**Hand-over note after the customer visit**

The customer is a plant that packs small goods. It stacks seven thin cones by hand and can't keep up. It needs one rotary table assembly machine, built once.

**The parts**
- There are seven kinds of cone, each delivered loose in bulk. All are 20 mm high, 21.6 mm across the open foot and 16.7 mm across the closed top.
- Each cone finds the one below from 2 mm off centre and locks on its taper 4 mm higher. A full stack is 44 mm high and weighs 0.3 kg at most.
- Three of the seven must be joined and pressed as a set before they meet the others.

**What it must do**
- Make 300 good stacks an hour, two shifts a day.
- Press both the set and the full stack home with at least 500 N.
- Find any stack with a cone missing. Rejects must end up under lock, apart from good stacks.
- Offer ten work positions on the table, with two kept clear for later operations.
- Let one person refill every kind of cone from the floor while the machine runs, lifting no higher than 1.7 m.

**Where it stands**
- Floor space is 6.2 x 4.0 m with doors shut, under 2.6 m clear height. The floor takes 4,000 kg.
- The hall is dry and reaches 35 °C.
- Supply is 400 V three-phase, 16 A, and air at 6 bar through G1/2.

**Safety**
- Reach distances to ISO 13857. Opening a door stops the machine, and a person inside can stop it too. The supply can be padlocked off.

**Our side**
We are a special-machine builder with welding, machining, sheet metal, sawing, printing, painting and panel wiring. Outside suppliers do castings, gears, grinding, heat treatment, mouldings and standard automation units.

The designer's answer:

**What the numbers ask**

300 stacks an hour leave 12 s for each. Two shifts make about 1.2 million table steps a year (300 x 16 x 250). The heaviest working load is the press. Handling loads are small: a full stack weighs 3 N.

**Getting seven cones onto ten positions**

1. **A second, small table joins the set of three.** With everything on the main table, the work would take nine positions: one for two cones loaded together, five for the other cones, two for pressing and one for unloading. That leaves one clear, and two are asked. A four-stop table beside the main one makes the set, so the main table needs six: load, insert, set, last cone, press and unload. Of the four idle positions, those at 54 and 270 degrees stay clear; the other two lie beside or under the chutes.

2. **Fixtures sit on a 680 mm radius.** Neighbours are then 420 mm apart (2 x 680 x sin 18°), which leaves room for a placer over each 200 mm wide fixture. The dial is 1,580 mm across and 20 mm thick, in cast aluminium tooling plate 5083, which the program lists as 6061-T6. A fixed disc above it, on a post that stands on the indexer's fixed centre, carries tooling from inside, because feeders take up the outside. Steel for dial and disc would add about 310 kg and use up most of the 400 kg in hand.

3. **A cam indexer turns the dial.** A pneumatic index would have to absorb about 27 J at every stop (½ x 45 kg m² x 1.1² rad²/s²). The cam brings the dial to rest, then locks it.
   - Needed for 36° in 1 s: 45 x 5.5 x 0.63 = 156 N m.
   - Available: 5.1 N m x 31 x 0.9 at the camshaft, then x 10 x 0.85 / 2.35, about 500 N m.

   The small dial needs under 2 N m; its bought pneumatic table gives 14.

**Loose cones into single file**

4. **Seven vibratory bowls feed the cones.** Hand-filled magazines would mean placing 2,100 cones an hour. In each bowl a wiper 20.5 mm above the track turns back lying and stacked cones. Two scallops 19.5 mm wide then drop those standing on their small end: the 21.6 mm foot bridges them, the 16.7 mm top can't. Tracks and nests are 22 mm wide, so a cone has 0.2 mm each side.

5. **Three bowls stand outside the guard and are filled directly. Four stand inside and have refill chutes through the wall.** The highest chute mouth is at 1,529 mm.

**Moving and placing**

6. **Servo ball screws drive the four gantries.** Loader, unloader and transfer each need three stops; a plain cylinder gives two. The front placer shares their parts.
   - Screws are 16 x 40. At 800 mm/s they turn at 1,200 rpm. The loader's 1,065 mm span allows about 1,430 rpm, so a 20 mm lead, at 2,400 rpm, would whirl.
   - Thrust is 2π x 1.27 x 0.9 / 0.04 = 179 N. The heaviest carriage, about 12 kg with its turning parts, needs 50 N at 4 m/s², plus friction.

7. **Two radial placers use guided cylinders,** since they have only two stops. Each gives 188 N. At full reach, 300 mm, the two 12 mm rods bend about 0.3 mm under the head, with the play of their bushes on top. They set cones down retracted, where they are stiffest.

8. **Lifts have 16 mm bores and give 120 N** against a head of about 10 N. The unloader's stroke is 200 mm: a raised stack then hangs at 1,290 mm and clears the chute sides at 1,274 mm. The common 80 mm stroke would hit them. Grippers hold with 2 x 45 N, about 18 N of friction at 0.2.

**Pressing without bending the table**

9. **Both presses are 40 mm cylinders: 754 N at 6 bar.** Unsupported, the dial would sag about 1 mm (750 N on a 430 mm cantilever, taken as a strip 400 mm wide). A rest screw under each fixture therefore meets a set screw on a steel anvil after 0.3 mm. Each rest screw is set to the anvil, so dial run-out doesn't count. The main press arm is 12 mm plate at about 5 MPa. The small press's flat head sees about 25 MPa where it meets its column.

**Sorting and shutting in**

10. **Laser sensors read stack height at six and at seven cones,** 40 and 44 mm. A missing cone shows as 4 mm. Good stacks drop to a bin, rejects through a red chute into a tote behind a locked door.

11. **The guard is 45 mm slotted profile with 5 mm polycarbonate panes, 2,100 mm high.** Panes are cut round the feed tracks, with 6 mm clearance in most places. Where the right wall overhangs the deck, a 165 mm gap would let an arm reach the dial from below, so an 8 mm clear pane closes it.

**Power, air and signals**

- A padlockable isolator feeds the cabinet. About 250 W leave through 3.8 m² of its wall, roughly 12 K over the room, so there is no fan.
- Two terminals of 14 valves hang under the deck. Drag chains bend at 55 mm radius, about eight hose diameters.
- Flat bars tie the stands to the base or to each other and carry their cables.
- Opening a guard door, or a stop button inside it, brakes the drives and vents the air; the contactors then open. Check valves hold the lifts.

**Making one machine**

No piece justifies a die or mould.
- **Base, stands, columns:** sawn steel tube, welded. Gantry feet and pads are faced after welding, so distortion is cut away.
- **Deck, indexer bed, small-table top:** laser-cut steel, ground on both faces, seats left unpainted.
- **Dials:** laser-cut tooling plate, drilled and reamed.
- **Gantry beams:** milled, with a shoulder that aligns the guide rail.
- **Nests:** milled acetal; corner radii suit the cutter.
- **Fingers and punches:** milled C45; turned and hardened 42CrMo4.
- **Bowls:** stainless 304, rolled and welded; the conical one is spun.
- **Chutes, cabinet, bins:** laser-cut, folded, welded sheet.
- **Bought:** indexer, small rotary table, cylinders, grippers, screws, guides, servos, vibratory drives, sensors, controls.

**Assembly and service**

1. Level the base; fit reject box, valves and deck.
2. Fit indexer, dial, fixtures, post and disc.
3. Set each station to a fixture and bolt it. Ream and dowel the gantry and press feet, so that they return to place after service.
4. Place the small table. Push up the feeders, leaving 2 mm between vibrating and fixed pieces, then tie them and dowel most of them.
5. Erect guards and panes. The outer front feeder and the long rails follow, since they meet or pass through panes.
6. Fit cabinet, panel and bins; wire, test the stop circuit, run dry.

Five hinged guard doors give access.

**Check against the brief**

| Target | Verdict |
|---|---|
| 300 an hour | Met by calculation: the loader's two trips take 8.2 s at 0.8 m/s and a gentle 2.4 m/s², 9.2 s with the step. Bowl output to be tested |
| Two shifts | To be tested; cylinder seals are wear parts. The loader's lift makes 4.8 million double strokes a year (4 x 1.2 million); its maker must state its life |
| 500 N, both presses | Met: 754 N in theory, about 560 N if a quarter is lost |
| Missing cone found | To be tested |
| Rejects locked away | Met at the door only: the box is open at the top, 89 mm under the deck, so anyone under the deck can reach in. It needs a lid, with a sleeve up to the deck for the falling stacks. Still to be worked out: how the sleeve is held, and a way round it for the reject counter's cable, which crosses under the chute |
| Ten positions, two clear | Met |
| Refill below 1.7 m, running | Height met: 1,529 mm. Flow to be tested |
| 6.2 x 4.0 x 2.6 m | Met: 5.55 x 3.54 x 2.30 m |
| 4,000 kg | Not shown: the estimate is 3,600 kg, and the panels and other pieces still to be drawn come on top. Their mass must be added before release; to be weighed |
| 35 °C | To be tested: about 47 °C in the cabinet; each device's rating at that heat is still to be checked |
| 400 V 16 A; 6 bar, G1/2 | Power met: about 5 kW estimated, of 11 kVA (√3 x 400 x 16). The 230 V units need a neutral, which the plant must confirm. Air: forces are reckoned at 6 bar and the inlet is G1/2; the flow is still to be added up |
| ISO 13857 | Missed in places, see below |
| Door stop, inside stop | Fitted, but not enough at three doors, see below; stopping time to be tested |
| Padlocked supply | Met for the mains, missed for the air: its inlet has no lockable valve. The machine needs a padlockable one that vents it, within reach from outside; its place and the hose from it to the service unit are still to be worked out |

**Weak spots still open**

- The base is open under the deck. A person can crawl in, so screwed sheet panels must close every side that the guard leaves open. They have to come off for work on the valves. Still to be worked out: how they let the cables and the air hose through on the right, and how they close the gap between base and bay pane.
- One slot under the twin feeder table lies about 810 mm from moving parts, where 850 is asked. It is 400 mm in from the table's edge; a screwed sheet strip must close it. Reach through the refill chutes is still to be measured; one that falls short must start further out from the wall, its mouth still below 1.7 m and inside the floor space. Nor is reach over the guard settled: close behind it, the unloader's chain runs up to about 1,745 mm high and the loader's up to about 1,625 mm. Unless the risk assessment rates both low, roof panes must cover them.
- The angled door is 377 mm from the dial's rim. At 1.6 m/s a hand arrives in 0.24 s. At the red chute, the unloader's drag chain comes within 75 mm of that door's opening, and at the far track the loader's comes within 115 mm of the bay door's. A hand crosses either gap in under 0.1 s. The right door is about 330 mm from the unloader's chain, or 0.2 s. So quick a stop can't be counted on, so all three doors need switches that stay locked until all drives stand still, with a release on the inside. Still to be worked out: their place at the latch posts, clear of the chains, and a standstill signal from every drive.
- Two refill chutes slope only about 18°; cones may need a push. If they stick in the flow test, both chutes must be made steeper, with their mouths raised from 1,379 mm.
- Height is read before the final press. A stack left proud shows only in the ram's position sensor. Cones 4 mm proud in all could also hide a missing one, so the control must reject on that sensor too, allowing for the disc's rise.
- By the same strip estimate, taken from the post's edge, the press lifts the disc so that the punch rises about 3 mm and tilts about 0.4°. The ram has stroke to spare, but the effect on the punch and on the placers must be measured. Before release, a rib on the disc from post to press foot must be worked out to cut this movement.
- Bowl tooling must be tuned on real cones.

**To do next**

Measure the reach through the refill chutes and assess the risk of reach over the guard, then draw what is still open: the reject box's lid and sleeve, the padlockable air valve, the panels round the base, the strip under the twin feeder table, the locking switches at three doors, the rib on the disc, any refill chute that falls short and, if needed, the roof panes. The model that follows has none of them yet. Its release waits for both.

design.py (build123d, millimetres) builds the pieces and their assembly, and ends with product, the parts list, where each made piece names the folder of its shop programs. Part 1 of 7:

FILE: design.py
"""Rotary table assembly machine: a ten-station dial, a sub-assembly table, seven bowl feeders and two guards.

The sizes come first, then the layout, which sets every copy in its order of assembly and notes the holes that
each screw needs, then the pieces. The origin is the front left corner of the purple guard.
"""
import itertools
import math
from collections import defaultdict, namedtuple
from contextlib import contextmanager

from build123d import *


# ---------------------------------------------------------------- sizes
# Guard profile: 45 x 45, slot 10, core bore for M8
BAR, SLOT, LIP, SLOT_ROOM, CORE, CORE_BORE, BAR_WALL, BAR_CHAMFER = 45, 10, 4, 20, 20, 6.8, 2.5, 1.5
HALF = BAR / 2
ACCESS_D, ACCESS_DEPTH = 14.5, 34  # lets a joint screw through to the far slot
GUARD_H, POST_Z, SILL_Z, MID_Z, HIGH_MID_Z, TRACK_RAIL_Z = 2100, 95, 180, 1180, 1330, 1125
HEAD_Z = GUARD_H - BAR
PURPLE_W, PURPLE_REAR_W, GUARD_D = 2235, 2380, 2840
FRONT_LEG_X, FRONT_STRIP_X, REAR_POST_X, REAR_LEG_X = 1350, 1965, 1830, 1370
WHITE_FRONT_X, WHITE_REAR_X, WHITE_RIGHT_X = 3412, 3525, 4145
CORNER_X, CORNER_Y, STEP_Y, BAY_POST_Y = 3875, 425, 1625, 2045
ANGLED_X, ANGLED_W, CORNER_SCREWS_Z = 3450, 594, range(860, 2040, 390)
NOTCH_Y, NOTCH_Z = 760, 1060
ROOF_X = (1117.5, PURPLE_W - HALF, PURPLE_REAR_W + HALF, 3302.5, CORNER_X + HALF)
ROOF_Y = (CORNER_Y + HALF, 1007.5, STEP_Y - HALF, 2175)
STRAP = (150, 30, 5)  # under each roof crossing
STRAP_PITCH = 110
DOOR_W, DOOR_GAP, LATCH_GAP, DOOR_OPENS = 840, 3, 5, 90
PANE_T, PANE_EDGE, PANE_SCREW_IN, PANE_HOLE = 5, 5, 90, 7.5  # the holes leave a pane room to grow
PANE_R = 5  # the router leaves round inside corners
PANE_PLAY = 6  # the panes at the feed tracks reach down to the sills' level and keep this far from what passes through them
PANE_TAB, PANE_TABS_Z = 50, (350, 800)  # two tabs of the front track pane share the front leg with the hopper's pane
SILL_STRAP_X = 2400  # the cabinet's back holds the short sill at that pane's other corner
FLOOR_PANE_T, FLOOR_SCREW_X, FLOOR_SCREWS_Y = 8, 3970, (510, 720, 1070, 1305, 1540)  # a clear floor where the right wall overhangs the deck
Hinge = namedtuple("Hinge", "name pitch leaf knuckle height")
DOOR_HINGE, PANEL_HINGE = Hinge("Door hinge", 48, 8, 8, 50), Hinge("Panel hinge", 28, 3, 4, 50)
HINGE_IN, HINGE_HOLES, SWITCH_IN, HANDLE_PITCH, HANDLE_REACH = 170, (-15, 15), 135, 120, 45
SWITCH = (30, 50, 12)
DOOR_BOX, DOOR_BOX_EAR, DOOR_BOX_Z = (40, 80, 40), (20, 5), 1550  # a stop button behind each latch post
LOCK_D, LOCK_DEPTH, TONGUE = 22, 18, (45, 16, 3)
CABINET_LOCK_X, STRIKER, STRIKER_KNEE, STRIKER_BITE = 87, (30, 3), (32, 55), 18  # two key locks in the cabinet's door
CORNER_BRACKET, CORNER_HOLE = (55, 40, 6), 36  # its lugs lie in both slots and keep a hopper's rail from turning

# Main base and dial
DIAL_X, DIAL_Y, STOPS, FIXTURE_R = 2850, 1050, 10, 680
STEP = 360 / STOPS
DECK_Z, DECK_T, DECK_SCREWS = 790, 19, (-100, 150)
GROUND_STOCK = 0.5  # deck, indexer bed and sub-assembly table are ground on both faces, and their seats stay bare
DECK = [(2030, 0), (3465, 0), (3890, 425), (3935, 425), (3935, 1625), (3545, 2100), (2250, 2100), (1800, 1650), (1800, 700)]
BASE_TUBE, BASE_SIDE_TUBE, STAND_TUBE, RACK_TUBE, COLUMN_TUBE = (80, 80, 5), (50, 80, 5), (50, 50, 3), (40, 40, 3), (80, 80, 5)
BASE_LEG_R, BASE_LEG_SIDE = 1030, 315
BASE_BEAM_Y, BASE_PLUG_T = 215, 20
OUTRIGGER_X, OUTRIGGER_FEET = 2735, (2735, 3140)
REJECT_BOX, BOX_TAB, BOX_TAB_X = (370, 500, 500), (40, 80), 180
TOTE, TOTE_AT = (400, 300, 320), (30, 195)  # Euro container under the red chute
NAME_PLATE, DOOR_PLATE_Z, CHUTE_PLATE_Z = (140, 55), 520, 700
DIAL_Z, DIAL_D, DIAL_T = 1065, 1580, 20
DISC_Z, DISC_D, DISC_T = 1215, 1210, 20
DIAL_BORE, DIAL_BOLTS_R, CABLE_BORE = 280, 210, 80
BED_R, BED_T = 520, 19
POST_FLANGE, POST_D, POST_FLANGE_T, POST_BOLTS_R, DISC_BOLTS_R = 250, 170, 20, 106, 63
POST_Z0 = DIAL_Z - DIAL_T - 1
INDEXER_H = DIAL_Z - DIAL_T - DECK_Z - BED_T
INDEXER_R, INDEXER_LUG_R, INDEXER_LUG_T, INDEXER_TOP = 340, 380, 25, 200  # catalogue sizes
INDEXER_LUGS, INDEXER_DOWEL_Y, LUG_SLOT, BED_DOWELS, DOWEL = 4, 25, (14, 8.02, 3), (440, -100), (8, 30)
CAM_Y, CAM_Z, CAM_SHAFT_D, CAM_BEARING_X, GEARBOX_X, MOTOR_RATIO = 255, 100, 40, 222, 355, 31
DWELL_SENSOR_IN, FLAG_ANGLE, FLAG_H = 18, 60, 8  # its face is 2 from the camshaft's flag in dwell, else 10 from steel
TURRET_PIN, PIN_PLAY, TURRET_PINS_AT = (8, 14), 0.02, 22.5  # the turret comes with a round and a diamond locating pin
TURRET_R, FOLLOWER, TURRET_BEARING = 165, (40, 30), (165, 205, 245, 30)
FIXTURE, FIXTURE_SCREWS, FIXTURE_DOWEL_Y = (190, 200, 15), (160, 170), 85
FIXTURE_NEST, NEST_CHANNEL, NEST_SCREWS, NEST_DOWEL_X = (150, 112, 42), (72, 20), (60, 92), 55  # its channel takes the open jaws
SEAT, SEAT_X, SEAT_SCREW_X, INSERT_PLAY = (64, 34, 16), (-22, 42), 28, 0.04
END_STOP, HOLDER_BAR = (26, 34, 44), (84, 16, 8)
# The parts are thin cones, 21.6 across at the foot and 16.7 at the closed top. They stand on the foot, which every lane and pocket
# guides within 0.2. Each finds the one below from 2 off centre and locks on its taper 4 higher, so seven stand 44 high
PART_D, PART_H, PART_PLAY = 21.6, 20, 0.4
LANE = PART_D + PART_PLAY  # the width of every track, nest and locating pocket
PART_Z, SUB_PART_Z, POCKET_DEPTH = 1090, 1010, 12  # where parts lie on the main dial and on the small one

# Stations, by their angle about the main dial
LOAD_AT, INSERT_AT, SUB_AT, FRONT_AT, PRESS_AT, UNLOAD_AT = 90, 126, 162, 198, 234, 18
Slide = namedtuple("Slide", "name bore width depth rods stroke plate")  # guided cylinders
LIFT, REACH = Slide("Lift", 16, 64, 34, 46, 80, 25), Slide("Reach", 20, 83, 36, 60, 300, 44)
LONG_LIFT = LIFT._replace(name="Long lift", stroke=200)
SLIDE_PLATE_T, SLIDE_GAP, SLIDE_DEAD, LIFT_HOLES, LIFT_HOLES_Z, TOOL_HOLES = 12, 2, 45, (26, 40), 85, 42
GRIPPER, GRIPPER_HOLES, JAW, JAW_Y, JAW_STROKE = (28, 54, 65), 38, (12, 10, 22), 18, 5
PINION_D = 6  # keeps the jaws in step
FINGER_TIP_Z, FINGER_L, FINGER_T, ADAPTER = 14, 32, 6, (58, 54, 10)
FINGER_W, FINGER_PAD, VEE_W, VEE_ANGLE = 16, 12, 13, 120  # the vees centre a part both ways
VEE_DEPTH = VEE_W / 2 / math.tan(math.radians(VEE_ANGLE / 2))
LIFT_Z = FINGER_TIP_Z + FINGER_L + JAW[2] + GRIPPER[2] + ADAPTER[2] + SLIDE_PLATE_T + SLIDE_GAP
SLIDE_RISER, RISER_R, INSERT_OUT, REACH_Z, REACH_HOLES = (130, 70, 25), 540, 200, 1367, (46, 34)  # foot, top, thickness
END_SWITCH, END_SWITCH_Z = (8, 14, 26), (22, 315)
BEAM_H, BEAM_T, BEAM_IDLE, BEAM_DRIVE, BEAM_HOLE_D, BEAM_HOLE_PITCH = 140, 20, 100, 165, 40, 120
DATUM_STEP = 2  # the beam is milled, with a shoulder for the guide rail
BUFFER = (34, 18, 15)  # the nut meets one 10 past either end of its stroke
RAIL_Z, MOUNT_Z, SCREW_Z, SCREW_Y, CARRIAGE_Y = 30, 62, 100, 22, 40
GUIDE_RAIL, RAIL_HOLE, RAIL_PITCH, RAIL_END, GUIDE_BLOCK, BLOCK_HOLES = (23, 22), 7, 60, 20, (104, 48), (50, 35)  # size 25 guide, long block
BALL_SCREW_D, BALL_LEAD, JOURNAL_D, BALL_NUT, NUT_HOLES = 16, 40, 10, (100, 44), (84, 30)
SUPPORT, SUPPORT_HOLES, MOTOR_BRACKET_L, MOTOR_PLATE_T = (25, 60, 39), 46, 90, 12  # BK10 bearing units
ARM_HOLES, ARM_ACCESS_D = 36, 15  # the arm is screwed on through the beam
SERVO, SERVO_HOLES, SERVO_SHAFT_D, SERVO_SOCKET, COUPLING = (60, 105), 70, 14, (18, 10, 85), (30, 34)  # 400 W, 60 mm flange
ANGLE_GEAR, ANGLE_GEAR_AXIS, ANGLE_GEAR_NECK, ANGLE_GEAR_FLANGE, BEVEL_D, LANTERN_L = (72, 90), 55, 110, 35, 30, 51  # catalogue sizes
CARRIAGE, ARM, JUNCTION_BOX = (110, 140, 12), (60, 60), (70, 80, 120)
TRAY, CHAIN, CHAIN_PITCH, CHAIN_WALL = (44, 5), (36, 20), 35, 3
CHAIN_R, CHAIN_BEND_X, DRIVER, DRIVER_X = 55, -70, (40, 4), -35  # the bend is eight hose diameters round and rolls at half the carriage's speed
TRAY_SCREW_IN, CHAIN_SCREWS, CHAIN_SCREW_Y = 165, (25, 45), -9
BOX_BRACKET, BOX_AT = (60, 4), (20, -22, 177)  # carries the sensor box over the chain
# hand: the side on which the motor lies; lay: -1 turns the chain round; raised: of the beam over the lift; pitch: to a second head;
# chain_y: of the chain from the beam's face
Gantry = namedtuple("Gantry", "name size stroke hand arm lift plate raised pitch lay chain_y", defaults=[LIFT, "Carriage plate", 0, 0, 1, -28])
LOADER, UNLOADER = Gantry("loader", "Long", 890, 1, 205), Gantry("unloader", "Middle", 700, 1, 205, LONG_LIFT, chain_y=-28)
FRONT_PLACER = Gantry("front", "Short", 555, -1, 0, plate="Front carriage plate", chain_y=15)
TRANSFER = FRONT_PLACER._replace(name="transfer", stroke=310, arm=150, plate="Head bar", raised=100, pitch=290, lay=-1)
TRAILING_IDLE, BEAM_TAIL, CHAIN_FEED, SCREW_COVER = 55, 55, 65, (300, 90, 3)
CARRIAGES = {"Carriage plate": [(-55, 0), (55, 0), (55, 140), (-55, 140)],  # along the beam, and up from its lower edge
             "Front carriage plate": [(-55, 0), (34, 0), (34, -120), (85, -120), (85, -60), (55, 20), (55, 140), (-55, 140)],
             "Head bar": [(-345, 0), (-322, 0), (-322, -70), (-258, -70), (-258, 0), (-35, 0), (-35, -70), (35, -70), (35, 0), (55, 0), (55, 140), (-345, 140)]}
JAW_SENSOR = (60, -95)  # on the front carriage
SEAT_T, SEAT_STOCK = 14, 1  # feet, pads and saddles are cut from 15 plate, faced after welding and left bare
COLUMN_FOOT, FOOT_SCREW_IN, CAP_T, TWIN_PITCH = (150, 140), 14, 8, 150
SADDLE = (500, 100, 125)  # length, height behind the beam, depth of its gussets
SADDLE_CLAMPS = [(-15, -30), (15, -100)]  # tooling holes
LOADER_COLUMN_Y, LOADER_Y, FRONT_COLUMN_R = 1950, 2260, 915
GANTRY_COLUMN, GANTRY_ARM, PORTAL_R = 668, 150, (1285, 1705)
UNLOAD_COLUMN_Y = (550, 1390)
BRIDGE_TUBE, BRIDGE_Y, BRIDGE_Z = (100, 100, 4), (370, 1255, 1520), HEAD_Z - 5  # front end, column, rear end
BRIDGE_X, KNEE_Z, DUCT_LEAN, BRIDGE_STRAPS_Y = ROOF_X[3] + HALF - BRIDGE_TUBE[0] / 2, 1470, 33, (600, 1420)
CONDUIT, CONDUIT_AT, CONDUIT_OUT, POST_PORT_Z = (20, "black rubber"), 100, 130, 1140
PRESS_ROOM, PRESS_HEAD, PRESS_FOOT, PRESS_FOOT_X, PRESS_ARM_T = 230, (60, 60), (130, 90), -150, 12
PRESS_ARM = [(-205, 0), (-95, 0), (-40, 60), (-40, 105), (45, 105), (45, 160), (-60, 170), (-205, 130)]  # from the punch, and up from the foot
SMALL_POST = (105, -40)
SMALL_PRESS_HEAD = [(-90, -22), (-30, -30), (80, -65), (130, -65), (130, -15), (30, 30), (-30, 30), (-90, 22)]
PRESS_CYLINDER, PRESS_BORE, PRESS_ROD, PRESS_STROKE, PRESS_HOLES, ROD_OUT = (54, 54, 90), 40, 16, 50, 40, 8
PUNCH, PUNCH_TIP, ANVIL_D, ANVIL_GAP = (24, 58), (16, 20), 50, 0.3  # the gap is set by a screw
ANVIL_SETTING, HEX_HEAD = 6, (18, 7.5)  # free thread over the lock nut; ISO 4017 M12
REST_DROP = 21  # a rest screw under each fixture is set to the anvil and locked, so the dial's run-out doesn't count
SUB_R, SUB_DIAL_D, SUB_DIAL_T, SUB_NEST_R, SUB_STOPS = 1305, 350, 15, 150, 4
SUB_DIAL_Z = SUB_PART_Z - POCKET_DEPTH
SUB_TABLE = [(1030, -560), (1850, -560), (1850, -130), (2080, -130), (2080, 20), (1958, 20), (1958, 157), (1560, 157), (1560, 470), (1300, 345), (1030, 245), (1189, -247)]
ROTARY_TABLE, ROTARY_FLANGE, ROTARY_HOLES = (130, 190, 20), (130, 20), 164
NEST, NEST_SINK, DIAL_NEST_L = (50, 60, 24), 14, 44
POCKET_LEAD_IN = 2
NEST_R, MILLED_R, DEEP_R = 6, 7, 11  # the cutter leaves round corners
Table = namedtuple("Table", "name stroke")  # slide tables
ESCAPEMENT, LONG_ESCAPEMENT = Table("Escapement", 25), Table("Long escapement", 80)
NEST_SHUTTER = (12, LONG_ESCAPEMENT.stroke + 10)  # thickness, and reach from the pocket: it shuts the blue track over the long stroke
HAND_SLIDE = Table("Hand-over slide", 175)
ESCAPE_SLIDE, ESCAPE_TABLE, ESCAPE_HOLES = (44, 100, 20), (44, 60, 15), 83  # case and holes grow by the stroke
ESCAPE_H = POCKET_DEPTH + ESCAPE_TABLE[2] + ESCAPE_SLIDE[2]
STUB_H, SENSOR_POST_H = 180, 425
PEDESTALS = {60: (120, 25), 173: (180, 25), STUB_H: (100, 50), 253: (120, 25), SENSOR_POST_H: (40, 40), 433: (120, 25)}  # height: section
EYE, EYE_HOLES, EYE_LENS = (44, 25, 20), 28, (12, 1)  # laser distance sensor, catalogue sizes
SHUTTLE = [(-200, -25), (30, -25), (30, -55), (100, -55), (100, LANE / 2), (-200, LANE / 2)]  # from the outer pink track's nest
SHUTTLE_YOKE, SIDE_SLIDE_AT, SIDE_SLIDE_HOLES, SHUTTLE_SCREWS = (32, 56, 22), (115, -32), 50, 20
CROSS_BAR, CROSS_BAR_AT, CROSS_POST_X, SHUTTLE_PLAY = (270, 60), (-135, 5), -140, 0.1
YELLOW_PLATE, YELLOW_PLATE_AT, YELLOW_BRACKET, BRACKET_IN = (385, 165, 15), (975, 1290), (80, 20), 25
HAND_SLIDE_Z, HAND_OUT, HAND_OFFSET, HAND_PLATE_T = 1380, 55, 70, 10
HAND_PLATE = [(-32, -80), (32, -80), (32, -20), (100, -20), (100, 20), (-32, 20)]
SENSOR_YOKE_T, YOKE_SENSOR = 50, (108, 72)
SENSOR_YOKE = [(-80, -45), (-30, -45), (-30, 54), (130, 54), (130, 90), (-80, 90)]
PROP_AT, PROP_BASE, PROP_UPRIGHT, PROP_PAD = (765, -390, 1025), (170, 110, 15), (120, 60, 45), (32, 56, 32)
SENSOR_ARM, SENSOR_ARM_Z, ARM_SENSOR_X = (-105, 95, 30, 10), (1200, 1165), (70, 50)
STACK_SEEN = (44, 40)  # the two beams meet a full stack, of seven and of six, in the middle of its top
TEE_STAND = (50, 125, 30, 25)  # stem, top, its depth, thickness
QUEUE_AT, QUEUE_PAD_W = (-88, 72), 30
QUEUE_PAD = [(-28, 0), (50, 0), (50, 25), (64, 25), (64, 32), (34, 32), (34, 10), (-28, 10)]
PICK_SENSOR = (90, -115, 1135)
YOKE_X, YOKE_Y, YOKE_BAR = (1600, 1850), (890, 1040), (40, 10)  # the yellow frame that docks the front track's stand
PART_SENSOR_RANGE, SENSOR_MARGIN, SIGHT_HOLE = 30, 1.2, 7.5  # a rail's far wall has a hole for the beam where the sensor would see it
TRACK_GAP = 2  # between what vibrates and what stands

# Feeders
Drive = namedtuple("Drive", "name r height foot_r foot_h feet hand", defaults=[1])  # hand 1 conveys anticlockwise, -1 clockwise
LARGE_DRIVE, MEDIUM_DRIVE, SMALL_DRIVE = Drive("Large", 268, 280, 60, 45, 4), Drive("Medium", 160, 230, 55, 45, 3), Drive("Small", 88, 140, 110, 18, 1)
SMALL_LEFT_DRIVE = SMALL_DRIVE._replace(name="Small left", hand=-1)
Bowl = namedtuple("Bowl", "name drive r height ledge tail drop outlet")
LARGE_BOWL = Bowl("Large", LARGE_DRIVE, 325, 240, 60, 237, 40, 90)
MEDIUM_BOWL = Bowl("Medium", MEDIUM_DRIVE, 200, 170, 70, 200, 40, 90)
SMALL_BOWL = Bowl("Small", SMALL_DRIVE, 120, 120, 40, 100, 40, 90)
CONE_BOWL = Bowl("Cone", MEDIUM_DRIVE, 227, 160, 60, 210, 30, 120)
CONE_R, CONE_FILLET, CONE_RUN_IN = (160, 240), 10, 9
CONE_OUTLET_R = 4.5  # the spun bowl's outlet is milled, with round corners
BOWL_T, BOWL_FLOOR_T, LEDGE_T, FENCE, SPIRAL, SPIRAL_TURNS, OUTLET_H, WELD_GAP = 2, 6, 3, (2, 15), (16, 3), 2, 24, 0.04
LEDGE_START, LEDGE_MOUTH, SHROUD_GAP, SPRING_LEAN = -45, 40, 8, 20
BOWL_LANE, TURN_OUT, GUIDE_L = LANE + 1, 25, 100  # the lane leaves the bowl at that angle, one part wide
BOWL_BOLTS, BOWL_BOLTS_AT = 0.85, 25  # clear of the spiral's start
SELECTOR_W, SELECTOR_RUN = 16, 130  # level track ahead of the outlet
SCALLOP, SCALLOP_R, SCALLOPS_AT = (19.5, 9), 1, (15, 57)  # wider than a part's top and narrower than its foot; their middles ahead of the outlet
WIPER_ROOT, WIPER_CROWN, WIPER_REACH, WIPER_RUN, WIPER_Z = 20, 0.15, 28, 48, PART_H + 0.5  # passes standing parts only
LARGE_BOWLS = [(4020, 2017), (4940, 2233)]
TWIN_TOP_Z, LOW_TOP_Z, STAND_TOP_Z, TOP_T, SUB_TOP_T = 610, 650, 730, 12, 11
TWIN_TOP = [(5315, 1650), (5315, 2690), (2790, 2690), (2790, 2295), (3635, 2295), (3635, 1950), (3875, 1650)]
TWIN_X, TWIN_Y, TWIN_SPUR_X = (3150, 3660, 4475, 5290), (1675, 2320, 2665), 3965
CORNER_TOP = [(556, 1945), (1150, 1752), (1400, 2520), (556, 2520)]
CORNER_STAND, REAR_STAND, OUTER_STAND, TRACK_STAND = (585, 1045, 1980, 2490), (1860, 2205, 2200, 2710), (1475, 1935, -437, -45), (1155, 1340, -360, 455)
TRACK_TOP = [(1130, 560), (1130, -10), (1040, -150), (1040, -400), (1365, -400), (1365, 560)]
REAR_TOP = [(1800, 2175), (2070, 1965), (2180, 2045), (2235, 2175), (2235, 2740), (1800, 2740)]
SMALL_STAND_R, SMALL_STAND_T, CUT_CORNER = (1403, 1588, 1933, 2118), (185, 530, 875), 65
SUB_STAND = (1295, 1805, -442, 68)
PINK_TRACKS_R, BLUE_TRACK_L, BLUE_VIBRATOR_X, REAR_TRACK_L, TRACK_L = (1845, 1675), 588, -412, 495, 635
BLUE_NEST_R, BLUE_TRACK_T = PINK_TRACKS_R[0] - LIFT.stroke - TRANSFER.pitch, -SUB_NEST_R - LONG_ESCAPEMENT.stroke
ANGLE_BRACKET, ANGLE_BRACKET_X = (85, 55, 125), 32  # foot, top, width
TRACK_RAIL, BLUE_RAIL, TRACK_CARRIER, VIBRATOR = (30, 16, 4), (60, 16), (330, 70, 16), (260, 60, 98)
LONG_RAIL, TRACK_WEB, TRACK_SHOE, LARGE_VIBRATOR = (50, 16, 4), (160, 10), (600, 60, 60), (500, 80, 110)
SHOE_SINK = 24
RAIL_LIFT, RAIL_SLIDE = 20, 750  # a long rail slides in through the bay pane, held clear of its web
WEB_POCKET, WEB_PITCH, WEB_POCKET_Z = (85, 70, 4), 105, 70
RISER_W, RISER_LEG, RISER_T, VIBRATOR_EAR = 90, 50, 8, (30, 8)
RIB_TIP, RIB_SHORT, EAR_HOLES = 20, 25, 28  # a rib lifts a high riser's sway to over twice the feeder's 50 Hz
LEG_Z, LEG_PLUG_T, VENT_D = 73, 12, 5
TIE_BAR, TIE_SLOT, TIE_END, TIE_PITCHES = (40, 8), (56, 9, 4), 38, {"Middle": 230, "Long": 400}  # the slots let a stand be set to its track
TIE_HOLES = {"Stand rail 460": 70, "Stand rail 295": 160}  # from the rail's start; several ties share each of these holes
OUTER_TIE_X = 1795
DOCK, DOCK_END, DOCK_SCREWS, DOCK_DOWELS = (76, 10), 15, 28, 60  # dowelled plates between the table tops
DOCK_SPAN = 235
DOCKS = {"Sub stand": ("Deck", (1842, 1590), 162), "Small stand": ("Sub stand top", (1148, 1510), 252),  # where each starts, and its heading
         "Rear stand": ("Deck", (2368, 1985), 140), "Outer stand": ("Track stand top", (1770, 182), 280),
         "Twin table": ("Deck", (2960, 2078), 90)}
FOOT_D, FOOT_STEM_Z, BASE_FOOT = 80, 125, (130, 45)

# Hoppers and chutes: side views as (run, height)
SHEET_T, HOPPER_W, HOPPER_H, HOPPER_TIP, HOPPER_SILL, HOPPER_NOSE = 2, 200, 130, 220, 24, (100, 40)
HOPPERS = {"Long": (720, -278), "Middle": (490, -131), "Short": (190, -40)}
HOPPER_BRACKET, HOPPER_FUNNEL = (45, 70, 40, 6), 30
CHUTE_W, RED_W, OLIVE_Y, RED_Y, CHUTE_TOP_Z = 160, 120, 895, 570, 1272
OLIVE_FLOOR = [(-60, 1240), (503, 960), (503, 650)]
OLIVE_ROOF = [(140, CHUTE_TOP_Z), (663, 1012), (663, 650)]
RED_FLOOR = [(-100, CHUTE_TOP_Z), (-100, 1235), (40, 1150), (40, 1020), (-25, DECK_Z + SHEET_T)]
RED_ROOF = [(150, CHUTE_TOP_Z), (150, 1000), (75, DECK_Z + SHEET_T)]
RED_FRONT = [(-102, 1300), (-102, 1233), (-55, 1205), (-55, DECK_Z), (152, DECK_Z), (152, 1400), (20, 1400)]
RED_STAY, RED_STAY_Z, COUNTER, COUNTER_AT, COUNTER_TILT = (30, 10), 1075, (30, 90), (45, 1290), 65
COUNTER_AXIS, COUNTER_AIM, COUNTER_LENS = 16, 25, 8  # the barrel is turned in its foot, so that its beam crosses the line of fall
CHUTE_ARM, CHUTE_ARM_Z, CHUTE_TOE = (25, 15), 1268, (36, 12)

# Cabinet, panel and bins
CABINET_X, CABINET, CABINET_DOOR_D, PLINTH_Z, PLINTH_H = 2285, (1130, 290, 1220), 30, 130, 40
MOUNTING_PLATE, SPACER, DIN_RAIL, DUCT = (1020, 1100, 3), (20, 15), (900, 35, 7.5), (900, 40, 60)  # rail to EN 60715
RAIL_ROWS, DUCT_ROWS, DRIVE_ROW = (1230, 1020, 330), (1125, 915, 470), 690
PANEL_AT, PANEL_TURN, PANEL_BOX = (4250, 358, 1485), 18, (300, 150, 300)
SCREEN, SCREEN_Z, BUTTON_D, BUTTON_Z, BUTTON_PITCH = (220, 165), 175, 22, 45, 52  # buttons to IEC 60947-5-1, 22 mm
INLET, GLAND_X, GLAND_Z, GLAND_D = (60, 52, 50), 200, 410, 20  # plug to IEC 60309
ISOLATOR, ISOLATOR_AT, ISOLATOR_EAR, ISOLATOR_PITCH = (110, 200, 80), (2075, 685), (48, 5), 100  # on the front wall beside the cabinet
HANGER_X, HANGER_Z, HANGER_L, ENTRY = (2600, 3100), (930, 1290), 550, (320, 30)
STIFFENER = (25, 25, 2)  # along the top and bottom of the cabinet's door
LAMP_D, LAMP_H, LAMP_STEM = 62, 45, 60
RACK_X, RACK_Y, RACK_Z, RACK_SLAT = (3910, 4620), (565, 1040, 1515), 230, (80, 4)
BIN, BIN_X, BIN_Y, COVER, COVER_AT, COVER_RIM = (620, 350, 370), 3955, (745, 1140), (680, 400, 404), (3925, 720), 24

# Cables and hoses as (diameter, finish), and the levels at which they run
POWER, SIGNAL, HOSE, WIRE = (8, "black rubber"), (5, "black rubber"), (7, "#2a3f66 rubber"), (4, "grey rubber")
EARTH, EARTH_STUD, EARTH_ASIDE = (5, "#9ab82a rubber"), (14, 7, 6, 16), 50
GROMMET, GROMMET_RIM, LANE_Z, HOSE_Z, CABLE_PITCH = (24, 16, 10), (30, 2), 205, 480, 9
HOSE_RISE, GROMMET_PITCH, DETOUR_DROP = 93, 45, 70
VALVES_X, VALVES, VALVE_COUNT, VALVE_PITCH = -450, (300, 80, 70), 14, 21
SERVICE_UNIT, DUCT_SLOT, BUSH_BORE, BUSH_RIM = (180, 50, 170), (8, 20), 6, (14, 2)

# Threads: pitch, tap drill, clearance drill (ISO 273 medium)
THREAD = {4: (0.7, 3.3, 4.5), 5: (0.8, 4.2, 5.5), 6: (1, 5, 6.6), 8: (1.25, 6.8, 9), 10: (1.5, 8.5, 11), 12: (1.75, 10.2, 13.5), 16: (2, 14, 17.5), 20: (2.5, 17.5, 22)}
CAP_HEAD, BUTTON_HEAD = {4: 7, 5: 8.5, 6: 10, 8: 13, 10: 16, 12: 18}, {5: 9.5, 6: 10.5, 8: 14}
WASHER, CLINCH_NUT = {6: (6.4, 12, 1.6)}, (8.7, 2, 6.4, 0.9)  # ISO 7089; self-clinching nut M5
SLOT_NUT, SLOT_NUT_COLLAR = (19.4, 9.6, 5.5), 3  # hammer nut for slot 10
RIVET_NUT = {6: (9, 7, 15), 8: (11, 9, 19)}  # outside, plain length, length
FINE = {("Indexer housing", 12): 1, **{(piece, 5): 0.5 for piece in ("Escapement nest", "Shuttle", "Track rail", "Short track rail", "Long rail", "Blue rail")}}  # sensor threads to IEC 60947-5-2
NUT = {12: (18, 10.8), 20: (30, 18)}  # ISO 4032: across flats, height
SUNK_HEAD, DRILL_TIP = 2.24, 0.3  # times the diameter
# Laser-cut and sawn edges are broken 0.3 by hand before they are coated
LEAD_IN, SHOULDER_R, REAM_STOCK, REAM_PAST = 0.5, 1.5, 0.2, 2

STEEL, SHEET_STEEL, STAINLESS, TOOL_STEEL, PUNCH_STEEL = "mild steel S235", "steel DC01", "stainless steel 304", "steel C45", "alloy steel 42CrMo4"
PROFILE_ALU, ALU, ACETAL, POLYCARBONATE = "aluminium 6063-T6", "aluminium 6061-T6", "acetal (POM)", "PC"
PURPLE, WHITE, ORANGE, BLACK, TEAL = "#4b2a86 paint", "#e9e9e9 paint", "#c4512d paint", "#1b1b1b paint", "#1f7896 paint"
CREAM, LILAC, GREY, SLATE, NAVY = "#cdc3a2 paint", "#aeaac2 paint", "#b9b9b9 paint", "#74828f paint", "#0f2147 paint"
RED, OLIVE, YELLOW, PINK = "#7a1618 paint", "#39421d paint", "#c8c41e paint", "#eeaaf0 paint"
SILVER, AMBER, RUBY, LEMON = "#b4b4b6 aluminium", "#c8682c aluminium", "#8a1a1a aluminium", "#c9b830 aluminium"
COBALT, JET = "#2456c0 aluminium", "#1b1b1b aluminium"
BOWL_WHITE, BOWL_LILAC, CHARCOAL, TINTED = "#dedede paint", "#a3aacd paint", "#3c3c3e paint", "#55645f clear"


# ---------------------------------------------------------------- layout tools
X, Y, Z = Vector(1, 0, 0), Vector(0, 1, 0), Vector(0, 0, 1)
PLACE, BODY, COPIES = {}, {}, defaultdict(list)  # each copy's place and body; each piece's copies
HOLES, WINDOWS = defaultdict(dict), defaultdict(dict)  # in each piece's own coordinates
CLINCHED, HOME = set(), {}  # folded sheets whose threads are in nuts; the steps of the group that each copy is in
LENGTHS, TUBES, OUTLINES, STRIPS = {}, {}, {}, {}  # cut lengths and outlines that follow from the layout
BARS, BAR_FINISH, BLOCKS = {}, {}, {}  # each guard bar's two ends and each bar piece's colour; the sizes of sawn blocks
JOINS, JOINTS, COUPLES, DRIVES, STOPS_MET, TOOLS, CABLES, LEADS = [], [], [], [], [], [], [], []
REAMED_TOGETHER = set()
AFTER_PANES = []  # the steps of what goes in through a pane
Bore = namedtuple("Bore", "kind at way d depth")
SCREW_KINDS = {"Cap": "ISO4762", "Button": "ISO7380", "Countersunk": "ISO10642", "Hex": "ISO4017"}


def spot(x=0, y=0, z=0, up=Z, along=None):
    """A place whose z axis points up, and whose x axis along."""
    return Location(Plane((x, y, z), x_dir=along, z_dir=up))


def station(angle):
    """On the floor under the main dial, with x pointing out through the station at that angle."""
    return Pos(DIAL_X, DIAL_Y) * Rot(Z=angle)


def turned(place, way):
    return (place * Pos(way)).position - place.position


def listed(vector, digits=3):
    return [round(v, digits) + 0.0 for v in vector]


def piece_of(copy):
    return copy.rpartition("-")[0]


def ring(radius, count, start=0):
    return [(radius * math.cos(math.radians(start + 360 * k / count)), radius * math.sin(math.radians(start + 360 * k / count))) for k in range(count)]


def corners(width, height):
    return [(sx * width / 2, sy * height / 2) for sx, sy in ((-1, -1), (1, -1), (1, 1), (-1, 1))]


def box_outline(x0, x1, y0, y1, margin=0):
    return [(x0 - margin, y0 - margin), (x1 + margin, y0 - margin), (x1 + margin, y1 + margin), (x0 - margin, y1 + margin)]


def tee_outline(stem, top, depth, height):
    half = [(stem / 2, 0), (stem / 2, height - depth), (top / 2, height - depth), (top / 2, height)]
    return half + [(-x, z) for x, z in half[::-1]]


def tapered_outline(foot, top, height):
    return [(-foot / 2, 0), (foot / 2, 0), (foot / 2, 30), (top / 2, 0.6 * height), (top / 2, height), (-top / 2, height), (-top / 2, 0.6 * height), (-foot / 2, 30)]


def copies_in(step):
    return [*step.get("put", ()), *[copy for inner in step.get("steps", ()) for copy in copies_in(inner)]]


def bend_radius(thickness):
    return thickness if thickness < 3 else 1.5 * thickness


class Unit:
    """A group that is built aside, laid out in a frame of its own."""

    def __init__(self, name, frame=Location(), steps=None):
        self.name, self.frame, self.steps = name, frame, [] if steps is None else steps

    def at(self, place):
        """The same group, seen from another frame."""
        return Unit(self.name, self.frame * place, self.steps)

    def group(self, name, place=Location()):
        return Unit(name, self.frame * place)

    def point(self, *at):
        return (self.frame * Pos(*at)).position

    def way(self, way):
        return turned(self.frame, way)

    def new(self, piece, place, body):
        copy = f"{piece}-{len(COPIES[piece]) + 1}"
        COPIES[piece].append(copy)
        PLACE[copy], BODY[copy], HOME[copy] = self.frame * place, body, self.steps
        return copy

    def step(self, copies, way, travel):
        """The copies come from one direction, or along a list of moves."""
        route = {"path": [listed(self.way(move)) for move in way]} if isinstance(way, list) else {"from": listed(self.way(way), 6), "travel": travel}
        self.steps.append({"put": copies, **route})

    def put(self, piece, place=Location(), way=Z, travel=150, body="frame", **joins):
        """One copy; weld=[...], press=[...] and the like name what it is joined to."""
        copy = self.new(piece, place, body)
        self.step([copy], way, travel)
        JOINS.extend([copy, other, how] for how, others in joins.items() for other in others)
        return copy

    def put_unit(self, parts, way=Z, travel=150):
        """The parts of one bought unit, each as (piece, place, body)."""
        copies = [self.new(*part) for part in parts]
        self.step(copies, way, travel)
        return copies

    def fit(self, other, way=Z, travel=300):
        self.steps.append({"group": other.name, "steps": other.steps})
        self.step([f"@{other.name}"], way, travel)

    def bore(self, copy, kind, at, way, d, depth):
        own = PLACE[copy].inverse() * self.frame
        at, way = Vector(listed((own * Pos(at)).position)), Vector(listed(turned(own, way), 6))
        HOLES[piece_of(copy)][(kind, *listed(at, 1), *listed(way, 2))] = Bore(kind, at, way, d, depth)

    def window(self, copy, place, width, height, radius=PANE_R):
        own = PLACE[copy].inverse() * self.frame * place
        WINDOWS[piece_of(copy)][tuple(listed(own.position, 1))] = (own, width, height, radius)

    def preset(self, piece, place, host, **joins):
        """A nut or stud that is set in its plate, or in its tube as soon as the frame is welded, along the z of place."""
        steps = HOME[host]
        earlier = [k for k, step in enumerate(steps) if any(copy == host or piece_of(host) in TUBES and piece_of(copy) in TUBES for copy in step.get("put", ()))]
        copy = Unit(self.name, self.frame, steps).put(piece, place, turned(place, Z), 25, BODY[host], **joins)
        steps.insert(earlier[-1] + 1, steps.pop())
        return copy

    def wall_under(self, copy, seat, up):
        """How far under seat the wall of a tube or plate starts."""
        own, piece = PLACE[copy].inverse() * self.frame, piece_of(copy)
        at, way = (own * Pos(seat)).position, turned(own, up)
        if piece in TUBES:
            width, height, wall = TUBES[piece][0]
            return at.X * way.X + at.Y * way.Y - (abs(way.X) * width + abs(way.Y) * height) / 2, wall
        if piece in OUTLINES and abs(way.Z) > 0.99:
            return at.Z - OUTLINES[piece][1] if way.Z > 0 else -at.Z, OUTLINES[piece][1]
        return 0, math.inf

    def thread(self, into, seat, up, d, length):
        """A tapped hole, or a nut where the wall is thinner than the screw."""
        under, wall = self.wall_under(into, seat, up)
        face = seat - up * under
        if wall >= d:
            self.bore(into, "tap", seat, -up, d, length)
        elif d in RIVET_NUT:
            self.preset(f"Rivet nut M{d}", spot(*face, up), into, crimp=[into])
            self.bore(into, "clear", face, -up, RIVET_NUT[d][0], wall)
        else:
            self.preset("Clinch nut", spot(*(face - up * wall), -up), into, press=[into])
            self.bore(into, "clear", face, -up, CLINCH_NUT[2], wall)

    def slot_nut(self, bar, seat, up, d, covers):
        """A hammer nut under seat. It is dropped into the bar's slot, slid under what covers it already, and turned a quarter."""
        run, out, at = turned(PLACE[bar], Z), self.way(up), self.point(*seat)
        face = at - out * ((at - BARS[bar][0]).dot(out) - HALF)
        nut = self.new(f"Slot nut M{d}", self.frame.inverse() * spot(*face, out, run.cross(out)), BODY[bar])
        first = next(k for k, step in enumerate(self.steps) if set(covers) & set(copies_in(step)))
        covered = any(bar in copies_in(step) for step in self.steps[first:])
        path = [listed(run * BAR)] * covered + [listed(out * 30)]
        self.steps.insert(len(self.steps) if covered else first, {"put": [nut], "turn": {"at": listed(face), "axis": listed(out, 6), "angle": 90}, "path": path})

    def screw(self, name, seats, up, through, into, sunk=0, way_in=None, washer=False, hole=None):
        """Screws such as "Cap M8x30" that bear on seats, and the holes for them."""
        head, size = name.split(" M")
        d, length = map(int, size.split("x"))
        seats, copies = list(map(Vector, seats)), []
        if washer:
            self.step([self.new(f"Washer M{d}", spot(*seat, up), BODY[into]) for seat in seats], up, sunk + 5)
        for seat in seats:
            under_head = seat + up * (WASHER[d][2] if washer else 0)
            copies.append(self.new(f"{head} screw M{size}", spot(*under_head, up), BODY[into]))
            if into in BARS and abs(self.way(up).dot(turned(PLACE[into], Z))) < 0.5:
                self.slot_nut(into, seat, up, d, through)
            elif into not in CLINCHED:
                self.thread(into, under_head, up, d, length)
            for copy in through:
                self.bore(copy, "countersunk" if head == "Countersunk" and copy == through[0] else "clear", seat, -up, hole or d, length)
            if sunk:
                room = WASHER[d][1] if washer else (BUTTON_HEAD if head == "Button" else CAP_HEAD)[d]
                self.bore(through[0], "flat", seat + up * sunk, -up, room + 1, sunk)
        self.step(copies, way_in or up, length + sunk + 5)

    def clinch(self, sheet, seats, way):
        """Nuts pressed into the face of a folded sheet that looks along way."""
        CLINCHED.add(sheet)
        for seat in seats:
            self.put("Clinch nut", spot(*seat, way), way, 10, BODY[sheet], press=[sheet])
            self.bore(sheet, "clear", seat, -way, CLINCH_NUT[2], SHEET_T)

    def dowels(self, d, length, seats, into, deep):
        """Dowels pressed deep into a face that looks up."""
        for seat in map(Vector, seats):
            self.put(f"Dowel {d}x{length}", Pos(seat - Z * deep), travel=length, body=BODY[into], press=[into])
            self.bore(into, "ream", seat, -Z, d, deep)

    def pin(self, seats, through, into, proud=0, together=True):
        """Dowels driven in from above; their holes are reamed through both pieces once these are set.
        Where one piece comes with its holes, they aren't, and a second pin is relieved toward the first."""
        (d, length), seats = DOWEL, list(map(Vector, seats))
        if together:
            REAMED_TOGETHER.update(itertools.combinations(map(piece_of, (*through, into)), 2))
        for k, seat in enumerate(seats):
            piece, along = ("Diamond pin", seat - seats[0]) if k and not together else (f"Dowel {d}x{length}", X)
            self.put(piece, spot(*(seat + Z * (proud - length)), Z, along), travel=length - min(proud, 0) + 10, body=BODY[into], press=[into])
            for copy in (*through, into):
                self.bore(copy, "ream", seat, -Z, d, length - proud)

    def plate(self, piece, outline, thickness, place, way=Z, **more):
        OUTLINES[piece] = (outline, thickness)
        return self.put(piece, place, way, **more)

    def on_edge(self, piece, outline, thickness, at=(0, 0, 0), way=Z, **more):
        """A plate whose outline lies in x and z, and whose middle plane passes through at."""
        return self.plate(piece, outline, thickness, Pos(at) * spot(0, thickness / 2, 0, -Y, X), way, **more)

    def upright(self, piece, outline, start, heading, way=Z, **more):
        """A strip of sheet on edge on z = 0, which runs from start toward an angle."""
        run = X.rotate(Axis.Z, heading)
        side = run.cross(Z)
        return self.plate(piece, outline, SHEET_T, spot(*(Vector(start) - side * (SHEET_T / 2)), side, run), way, **more)

    def strip(self, piece, line, width, thickness, place, way=Z, **more):
        STRIPS[piece] = (line, width, thickness)
        return self.put(piece, place, way, **more)

    def tube(self, piece, section, start, end, way=Z, along=None, mitres=(0, 0), vent=False, **more):
        start, end = Vector(start), Vector(end)
        run = (end - start).normalized()
        along = along or (X if abs(run.Z) > 0.9 else Z.cross(run))
        TUBES[piece] = (section, round((end - start).length, 1), mitres)
        copy = self.put(piece, spot(*start, run, along), way, **more)
        if vent:  # a hollow that is welded shut needs a vent
            side = run.cross(along)
            self.bore(copy, "plain", (start + end) / 2 - side * (section[1] / 2), side, VENT_D, section[2] + 1)
        return copy

    def run(self, *points, body="frame"):
        """A stretch of cable that is tied to one body."""
        return body, [self.point(*point) for point in points]

    def lead(self, kind, table, *points, loops=(), detour=None):
        """A cable that leaves a port along points, after its loops, and drops through a grommet in the table; detour."""
        last, world, thickness = self.run(*points), self.at(self.frame.inverse()), OUTLINES[piece_of(table)][1]
        mouth = Vector(last[1][-1].X, last[1][-1].Y, top_of(table))
        world.put("Grommet", Pos(mouth), travel=GROMMET[2] + 2, press=[table])
        world.bore(table, "clear", mouth, -Z, GROMMET[0], thickness)
        below = [mouth - Z * DETOUR_DROP + self.way(move) for move in (Vector(), detour)] if detour else []
        LEADS.append((kind, table, extended([*loops, last], *below)))

    def joint(self, name, kind, on, at, axis, limits=None, **more):
        JOINTS.append({"name": name, "type": kind, "on": on, "moves": name, "at": listed(self.point(*at)), "axis": listed(self.way(axis), 6), **({"range": limits} if limits else {}), **more})


def top_of(plate):
    return PLACE[plate].position.Z + OUTLINES[piece_of(plate)][1]


def pitch_of(piece, d):
    return FINE.get((piece, d), THREAD[d][0])


def drive(joint, by, rated, peak, speed, **more):
    DRIVES.append({"joint": joint, "by": by, "rated": rated, "peak": peak, "speed": speed, **more})


def geared(follows, leader, ratio, between):
    COUPLES.append({"follows": follows, "drive": leader, "ratio": ratio, "between": between, "unit": True})


def cable(kind, *runs):
    """Corners are rounded to four diameters; from one run to the next the cable hangs in a free loop."""
    through = []
    for body, points in runs:
        last = len(points) - 2
        for k, (start, end) in enumerate(zip(points, points[1:])):
            way, length = (end - start).normalized(), (end - start).length
            bend = min(4 * kind[0], length / max((k > 0) + (k < last), 1) - 0.5)
            through += [[body, listed(at, 1), listed(way)] for at in (start + way * bend * (k > 0), end - way * bend * (k < last))]
    CABLES.append({"d": kind[0], "finish": kind[1], "through": through})


def extended(runs, *points):
    return [*runs[:-1], (runs[-1][0], [*runs[-1][1], *points])]


@contextmanager
def after_panes(unit):
    """The steps that the unit gains here wait until the panes are on."""
    first = len(unit.steps)
    yield
    AFTER_PANES.extend(unit.steps[first:])
    del unit.steps[first:]


cell = Unit("cell")


# ---------------------------------------------------------------- main base
def levelling_foot(unit, x, y, into, piece="Levelling foot", d=12):
    foot = unit.group(f"{piece.lower()} {len(COPIES[piece]) + 1}", Pos(x, y))
    foot.put(piece)
    foot.put(f"Lock nut M{d}", Pos(Z=PLACE[into].position.Z - NUT[d][1]))
    unit.fit(foot, -Z, FOOT_STEM_Z)
    unit.bore(into, "tap", (x, y, 0), Z, d, FOOT_STEM_Z)


def hinge(unit, kind, place, body, post, door, screw):
    """A hinge on the gap between post and door; place lies on their faces, which look toward -y."""
    on = unit.at(place)
    axis = Pos(0, -kind.knuckle - 1, 0)
    leaves = on.put_unit([(f"{kind.name} leaf", axis, "frame"), (f"{kind.name} wing", axis, body)], -Y, 60)
    for side, leaf, into in zip((1, -1), leaves, (post, door)):
        on.screw(screw, [(side * kind.pitch / 2, -kind.leaf, z) for z in HINGE_HOLES], -Y, [leaf], into)
    return leaves


def hinged(unit, kind, x, y, heights, body, post, door, screw, **more):
    pairs = [hinge(unit, kind, Pos(x, y, z), body, post, door, screw) for z in heights]
    unit.joint(body, "hinge", "frame", (x, y - kind.knuckle - 1, heights[0]), Z, [0, DOOR_OPENS], **more)
    STOPS_MET.append({"joint": body, "at": DOOR_OPENS, "between": [door, pairs[0][0]]})


def handle(unit, x, y, z, door, screw, over=()):
    grip = unit.put("Door handle", spot(x, y, z, -Y, Z), -Y, body=BODY[door])
    unit.screw(screw, [(x, y - DOOR_HINGE.leaf, z + s * HANDLE_PITCH / 2) for s in (-1, 1)], -Y, [grip, *over], door, sunk=HANDLE_REACH - DOOR_HINGE.leaf)

def main_base():
    """A welded octagon: four corner frames, four mitred sides, two beams under the indexer and an outrigger."""
    base = cell.group("main base", station(0))
    size, top, low = BASE_TUBE[0], DECK_Z - DECK_T, SILL_Z - BASE_TUBE[0]
    levels, legs, corner_rails, sides = (low + size / 2, top - size / 2), [], [], []
    for k in range(4):
        corner = base.at(Rot(Z=90 * k - 45))
        span = [(BASE_LEG_R, s * (BASE_LEG_SIDE - size / 2)) for s in (-1, 1)]
        side_x = (BASE_LEG_R + BASE_LEG_SIDE + size / 2) / math.sqrt(2)
        side_y = (BASE_LEG_R - BASE_LEG_SIDE - size / 2) / math.sqrt(2)
        first = corner.tube("Base leg", BASE_TUBE, (BASE_LEG_R, -BASE_LEG_SIDE, low), (BASE_LEG_R, -BASE_LEG_SIDE, top), weld=sides[-1] if sides else [])
        corner_rails.append([corner.tube("Base corner rail", BASE_TUBE, (*span[0], z), (*span[1], z), X, vent=True, weld=[first]) for z in levels])
        second = corner.tube("Base leg", BASE_TUBE, (BASE_LEG_R, BASE_LEG_SIDE, low), (BASE_LEG_R, BASE_LEG_SIDE, top), Y, weld=corner_rails[-1])
        legs.append((first, second))
        side = base.at(Rot(Z=90 * k))
        ends = [second, legs[0][0]] if k == 3 else [second]
        sides.append([side.tube("Base side rail", BASE_SIDE_TUBE, (side_x, -side_y, z), (side_x, side_y, z), X, X, (-45, 45), True, weld=ends) for z in levels])
    reach = side_x - BASE_SIDE_TUBE[0] / 2
    beams = [base.tube("Base beam", BASE_TUBE, (-reach, y, levels[1]), (reach, y, levels[1]), vent=True, weld=[sides[0][1], sides[2][1]]) for y in (-BASE_BEAM_Y, BASE_BEAM_Y)]
    floor = base.at(station(0).inverse())
    arm = floor.tube("Outrigger arm", BASE_TUBE, (OUTRIGGER_X, DIAL_Y + side_x + BASE_SIDE_TUBE[0] / 2, levels[0]), (OUTRIGGER_X, GUARD_D - size, levels[0]), vent=True, weld=[sides[1][0]])
    bar = floor.tube("Outrigger bar", BASE_TUBE, (OUTRIGGER_FEET[0] - BAR, GUARD_D - size / 2, levels[0]), (OUTRIGGER_FEET[1] + BAR, GUARD_D - size / 2, levels[0]), weld=[arm])
    pads = [floor.plate("Leg plug", corners(*STAND_TUBE[:2]), LEG_PLUG_T, Pos(x, GUARD_D - size / 2, low - LEG_PLUG_T), -Z, weld=[bar]) for x in OUTRIGGER_FEET]
    feet = [(base.at(Rot(Z=90 * k - 45)), s * BASE_LEG_SIDE, leg) for k, pair in enumerate(legs) for s, leg in zip((-1, 1), pair)]
    plugs = [corner.plate("Base plug", corners(size, size), BASE_PLUG_T, Pos(BASE_LEG_R, y, low - BASE_PLUG_T), -Z, weld=[leg]) for corner, y, leg in feet]
    for (corner, y, _), plug in zip(feet, plugs):
        levelling_foot(corner, BASE_LEG_R, y, plug, "Machine foot", 20)
    for x, pad in zip(OUTRIGGER_FEET, pads):
        floor.bore(bar, "clear", (x, GUARD_D - size / 2, low), Z, 12, BASE_TUBE[2])
        levelling_foot(floor, x, GUARD_D - size / 2, pad)
    cell.fit(base)

    # The reject box stands behind the red door, whose lock catches in a slot of the box
    front = cell.at(station(-45) * Pos(BASE_LEG_R + size / 2, 0) * Rot(Z=90))
    (deep, wide, high), t, half = REJECT_BOX, LEDGE_T, BASE_LEG_SIDE - size / 2
    box, tabs_x, ear = front.group("reject box"), (-BOX_TAB_X, BOX_TAB_X), BOX_TAB[0] / 2
    ears = [(x + dx, y) for x in tabs_x for dx, y in ((-ear, t), (-ear, -t), (ear, -t), (ear, t))]
    bottom = box.plate("Reject box floor", [(-wide / 2, t), *ears, (wide / 2, t), (wide / 2, deep), (-wide / 2, deep)], SHEET_T, Pos(Z=SILL_Z))
    box_wall = box.strip("Reject box wall", u_line(wide, deep - t, SHEET_T), high, SHEET_T, Pos(-wide / 2, t, SILL_Z + SHEET_T), weld=[bottom])
    box.window(box_wall, spot(-wide / 2, LOCK_DEPTH + TONGUE[2] / 2, SILL_Z + 200, X, Z), 2 * TONGUE[0], TONGUE[2] + 2, 2)
    tabs = [box.plate("Reject box tab", box_outline(-ear, ear, -BOX_TAB[1], 0), t, spot(x, 0, SILL_Z, -Y, X), -Z, weld=[bottom]) for x in tabs_x]
    front.fit(box, -Y, deep + 50)
    tote = front.put("Reject tote", Pos(*TOTE_AT, SILL_Z + SHEET_T), -Y, deep + 50, rests=[bottom])
    leaf, lock = front.group("reject door"), spot(55 - half, 0, SILL_Z + 200, -Y, X)
    door = leaf.plate("Reject door", box_outline(LATCH_GAP - half, half - DOOR_GAP, 0, high - DOOR_GAP), t, spot(0, t, SILL_Z + DOOR_GAP, -Y, X), -Y, body="reject door")
    barrel, cam = leaf.put_unit([("Lock barrel", lock, "reject door"), ("Lock cam", lock, "reject lock")], Y)
    leaf.bore(door, "clear", lock.position, Y, LOCK_D, t)
    JOINS.append([barrel, door, "clamp"])
    leaf.plate("Name plate", corners(*NAME_PLATE), SHEET_T, spot(0, 0, DOOR_PLATE_Z, -Y, X), -Y, body="reject door", glue=[door])
    front.fit(leaf, -Y)
    front.steps[-1]["aside"] = dict.fromkeys([bottom, box_wall, tote, *tabs], listed(front.way(X * -18)))
    for x, tab in zip(tabs_x, tabs):
        front.screw("Button M8x25", [(x, -t, levels[0])], -Y, [tab], corner_rails[0][0])
    hinged(front, PANEL_HINGE, half - DOOR_GAP / 2, 0, (SILL_Z + 110, SILL_Z + 220), "reject door", legs[0][1], door, "Button M5x12", after={"reject lock": 90}, holds_by="hand")
    front.joint("reject lock", "hinge", "reject door", tuple(lock.position), Y, [0, 90], holds_by=[cam, barrel])
    handle(front, 110 - half, 0, SILL_Z + 170, door, "Cap M6x30")
    STOPS_MET.append({"joint": "reject door", "at": 0, "between": [door, box_wall]})

    # Valve terminals hang under the deck beams, and the air service unit on the right head rail
    under = cell.at(station(0))
    for beam, y in zip(beams, (-BASE_BEAM_Y, BASE_BEAM_Y)):
        valves = under.put("Valve terminal", spot(VALVES_X, y, top - size, -Z, X), -Z)
        under.screw("Cap M6x30", [(VALVES_X + s * (VALVES[0] / 2 + 15), y, top - size - 10) for s in (-1, 1)], -Z, [valves], beam)
    service = under.put("Air service unit", spot(side_x, 0, top - size, -Z, Y), -Z)
    under.screw("Cap M6x30", [(side_x, s * (SERVICE_UNIT[0] / 2 + 15), top - size - 10) for s in (-1, 1)], -Z, [service], sides[0][1])

    deck = cell.plate("Deck", DECK, DECK_T, Pos(Z=top))
    for k, (_, head) in enumerate(corner_rails):
        cell.at(station(90 * k - 45)).screw("Cap M8x40", [(BASE_LEG_R, y, DECK_Z) for y in DECK_SCREWS], Z, [deck], head)
    under.bore(deck, "clear", (0, 0, DECK_Z), -Z, CABLE_BORE, DECK_T)
    return deck, sides, corner_rails, bar, arm, side_x


def u_line(width, depth, t):
    """The middle line of a sheet folded to a U that is open toward -y, its outside from (0, 0) to (width, depth)."""
    return [(t / 2, 0), (t / 2, depth - t / 2), (width - t / 2, depth - t / 2), (width - t / 2, 0)]


deck, base_sides, base_corners, outrigger, outrigger_arm, BASE_SIDE_X = main_base()


# ---------------------------------------------------------------- indexer, dial and fixed disc
def fixture(unit, plate):
    """A yellow nest with a black seat for the stack, a blue end stop, and a holder on each cheek."""
    high, (pitch, across) = FIXTURE_NEST[2], NEST_SCREWS
    nest, floor = unit.put("Fixture nest", body="dial"), high - NEST_CHANNEL[1] - SEAT[2]
    for y in (-across / 2, across / 2):
        holder = unit.plate("Holder bar", corners(*HOLDER_BAR[:2]), HOLDER_BAR[2], Pos(0, y, high), body="dial")
        unit.screw("Cap M6x60", [(s * pitch / 2, y, high + HOLDER_BAR[2]) for s in (-1, 1)], Z, [holder, nest], plate)
    unit.pin([(s * NEST_DOWEL_X, s * across / 2, high) for s in (-1, 1)], [nest], plate, proud=16 - high)
    seat = unit.put("Seat insert", Pos(Z=floor), body="dial")
    unit.screw("Cap M6x30", [(SEAT_SCREW_X, 0, floor + SEAT[2] - 6)], Z, [seat, nest], plate, sunk=6)
    x = SEAT_X[1] + 1 + END_STOP[0] / 2
    stop = unit.put("End stop", Pos(x, 0, floor), body="dial")
    unit.screw("Cap M6x60", [(x, 0, floor + END_STOP[2])], Z, [stop, nest], plate)
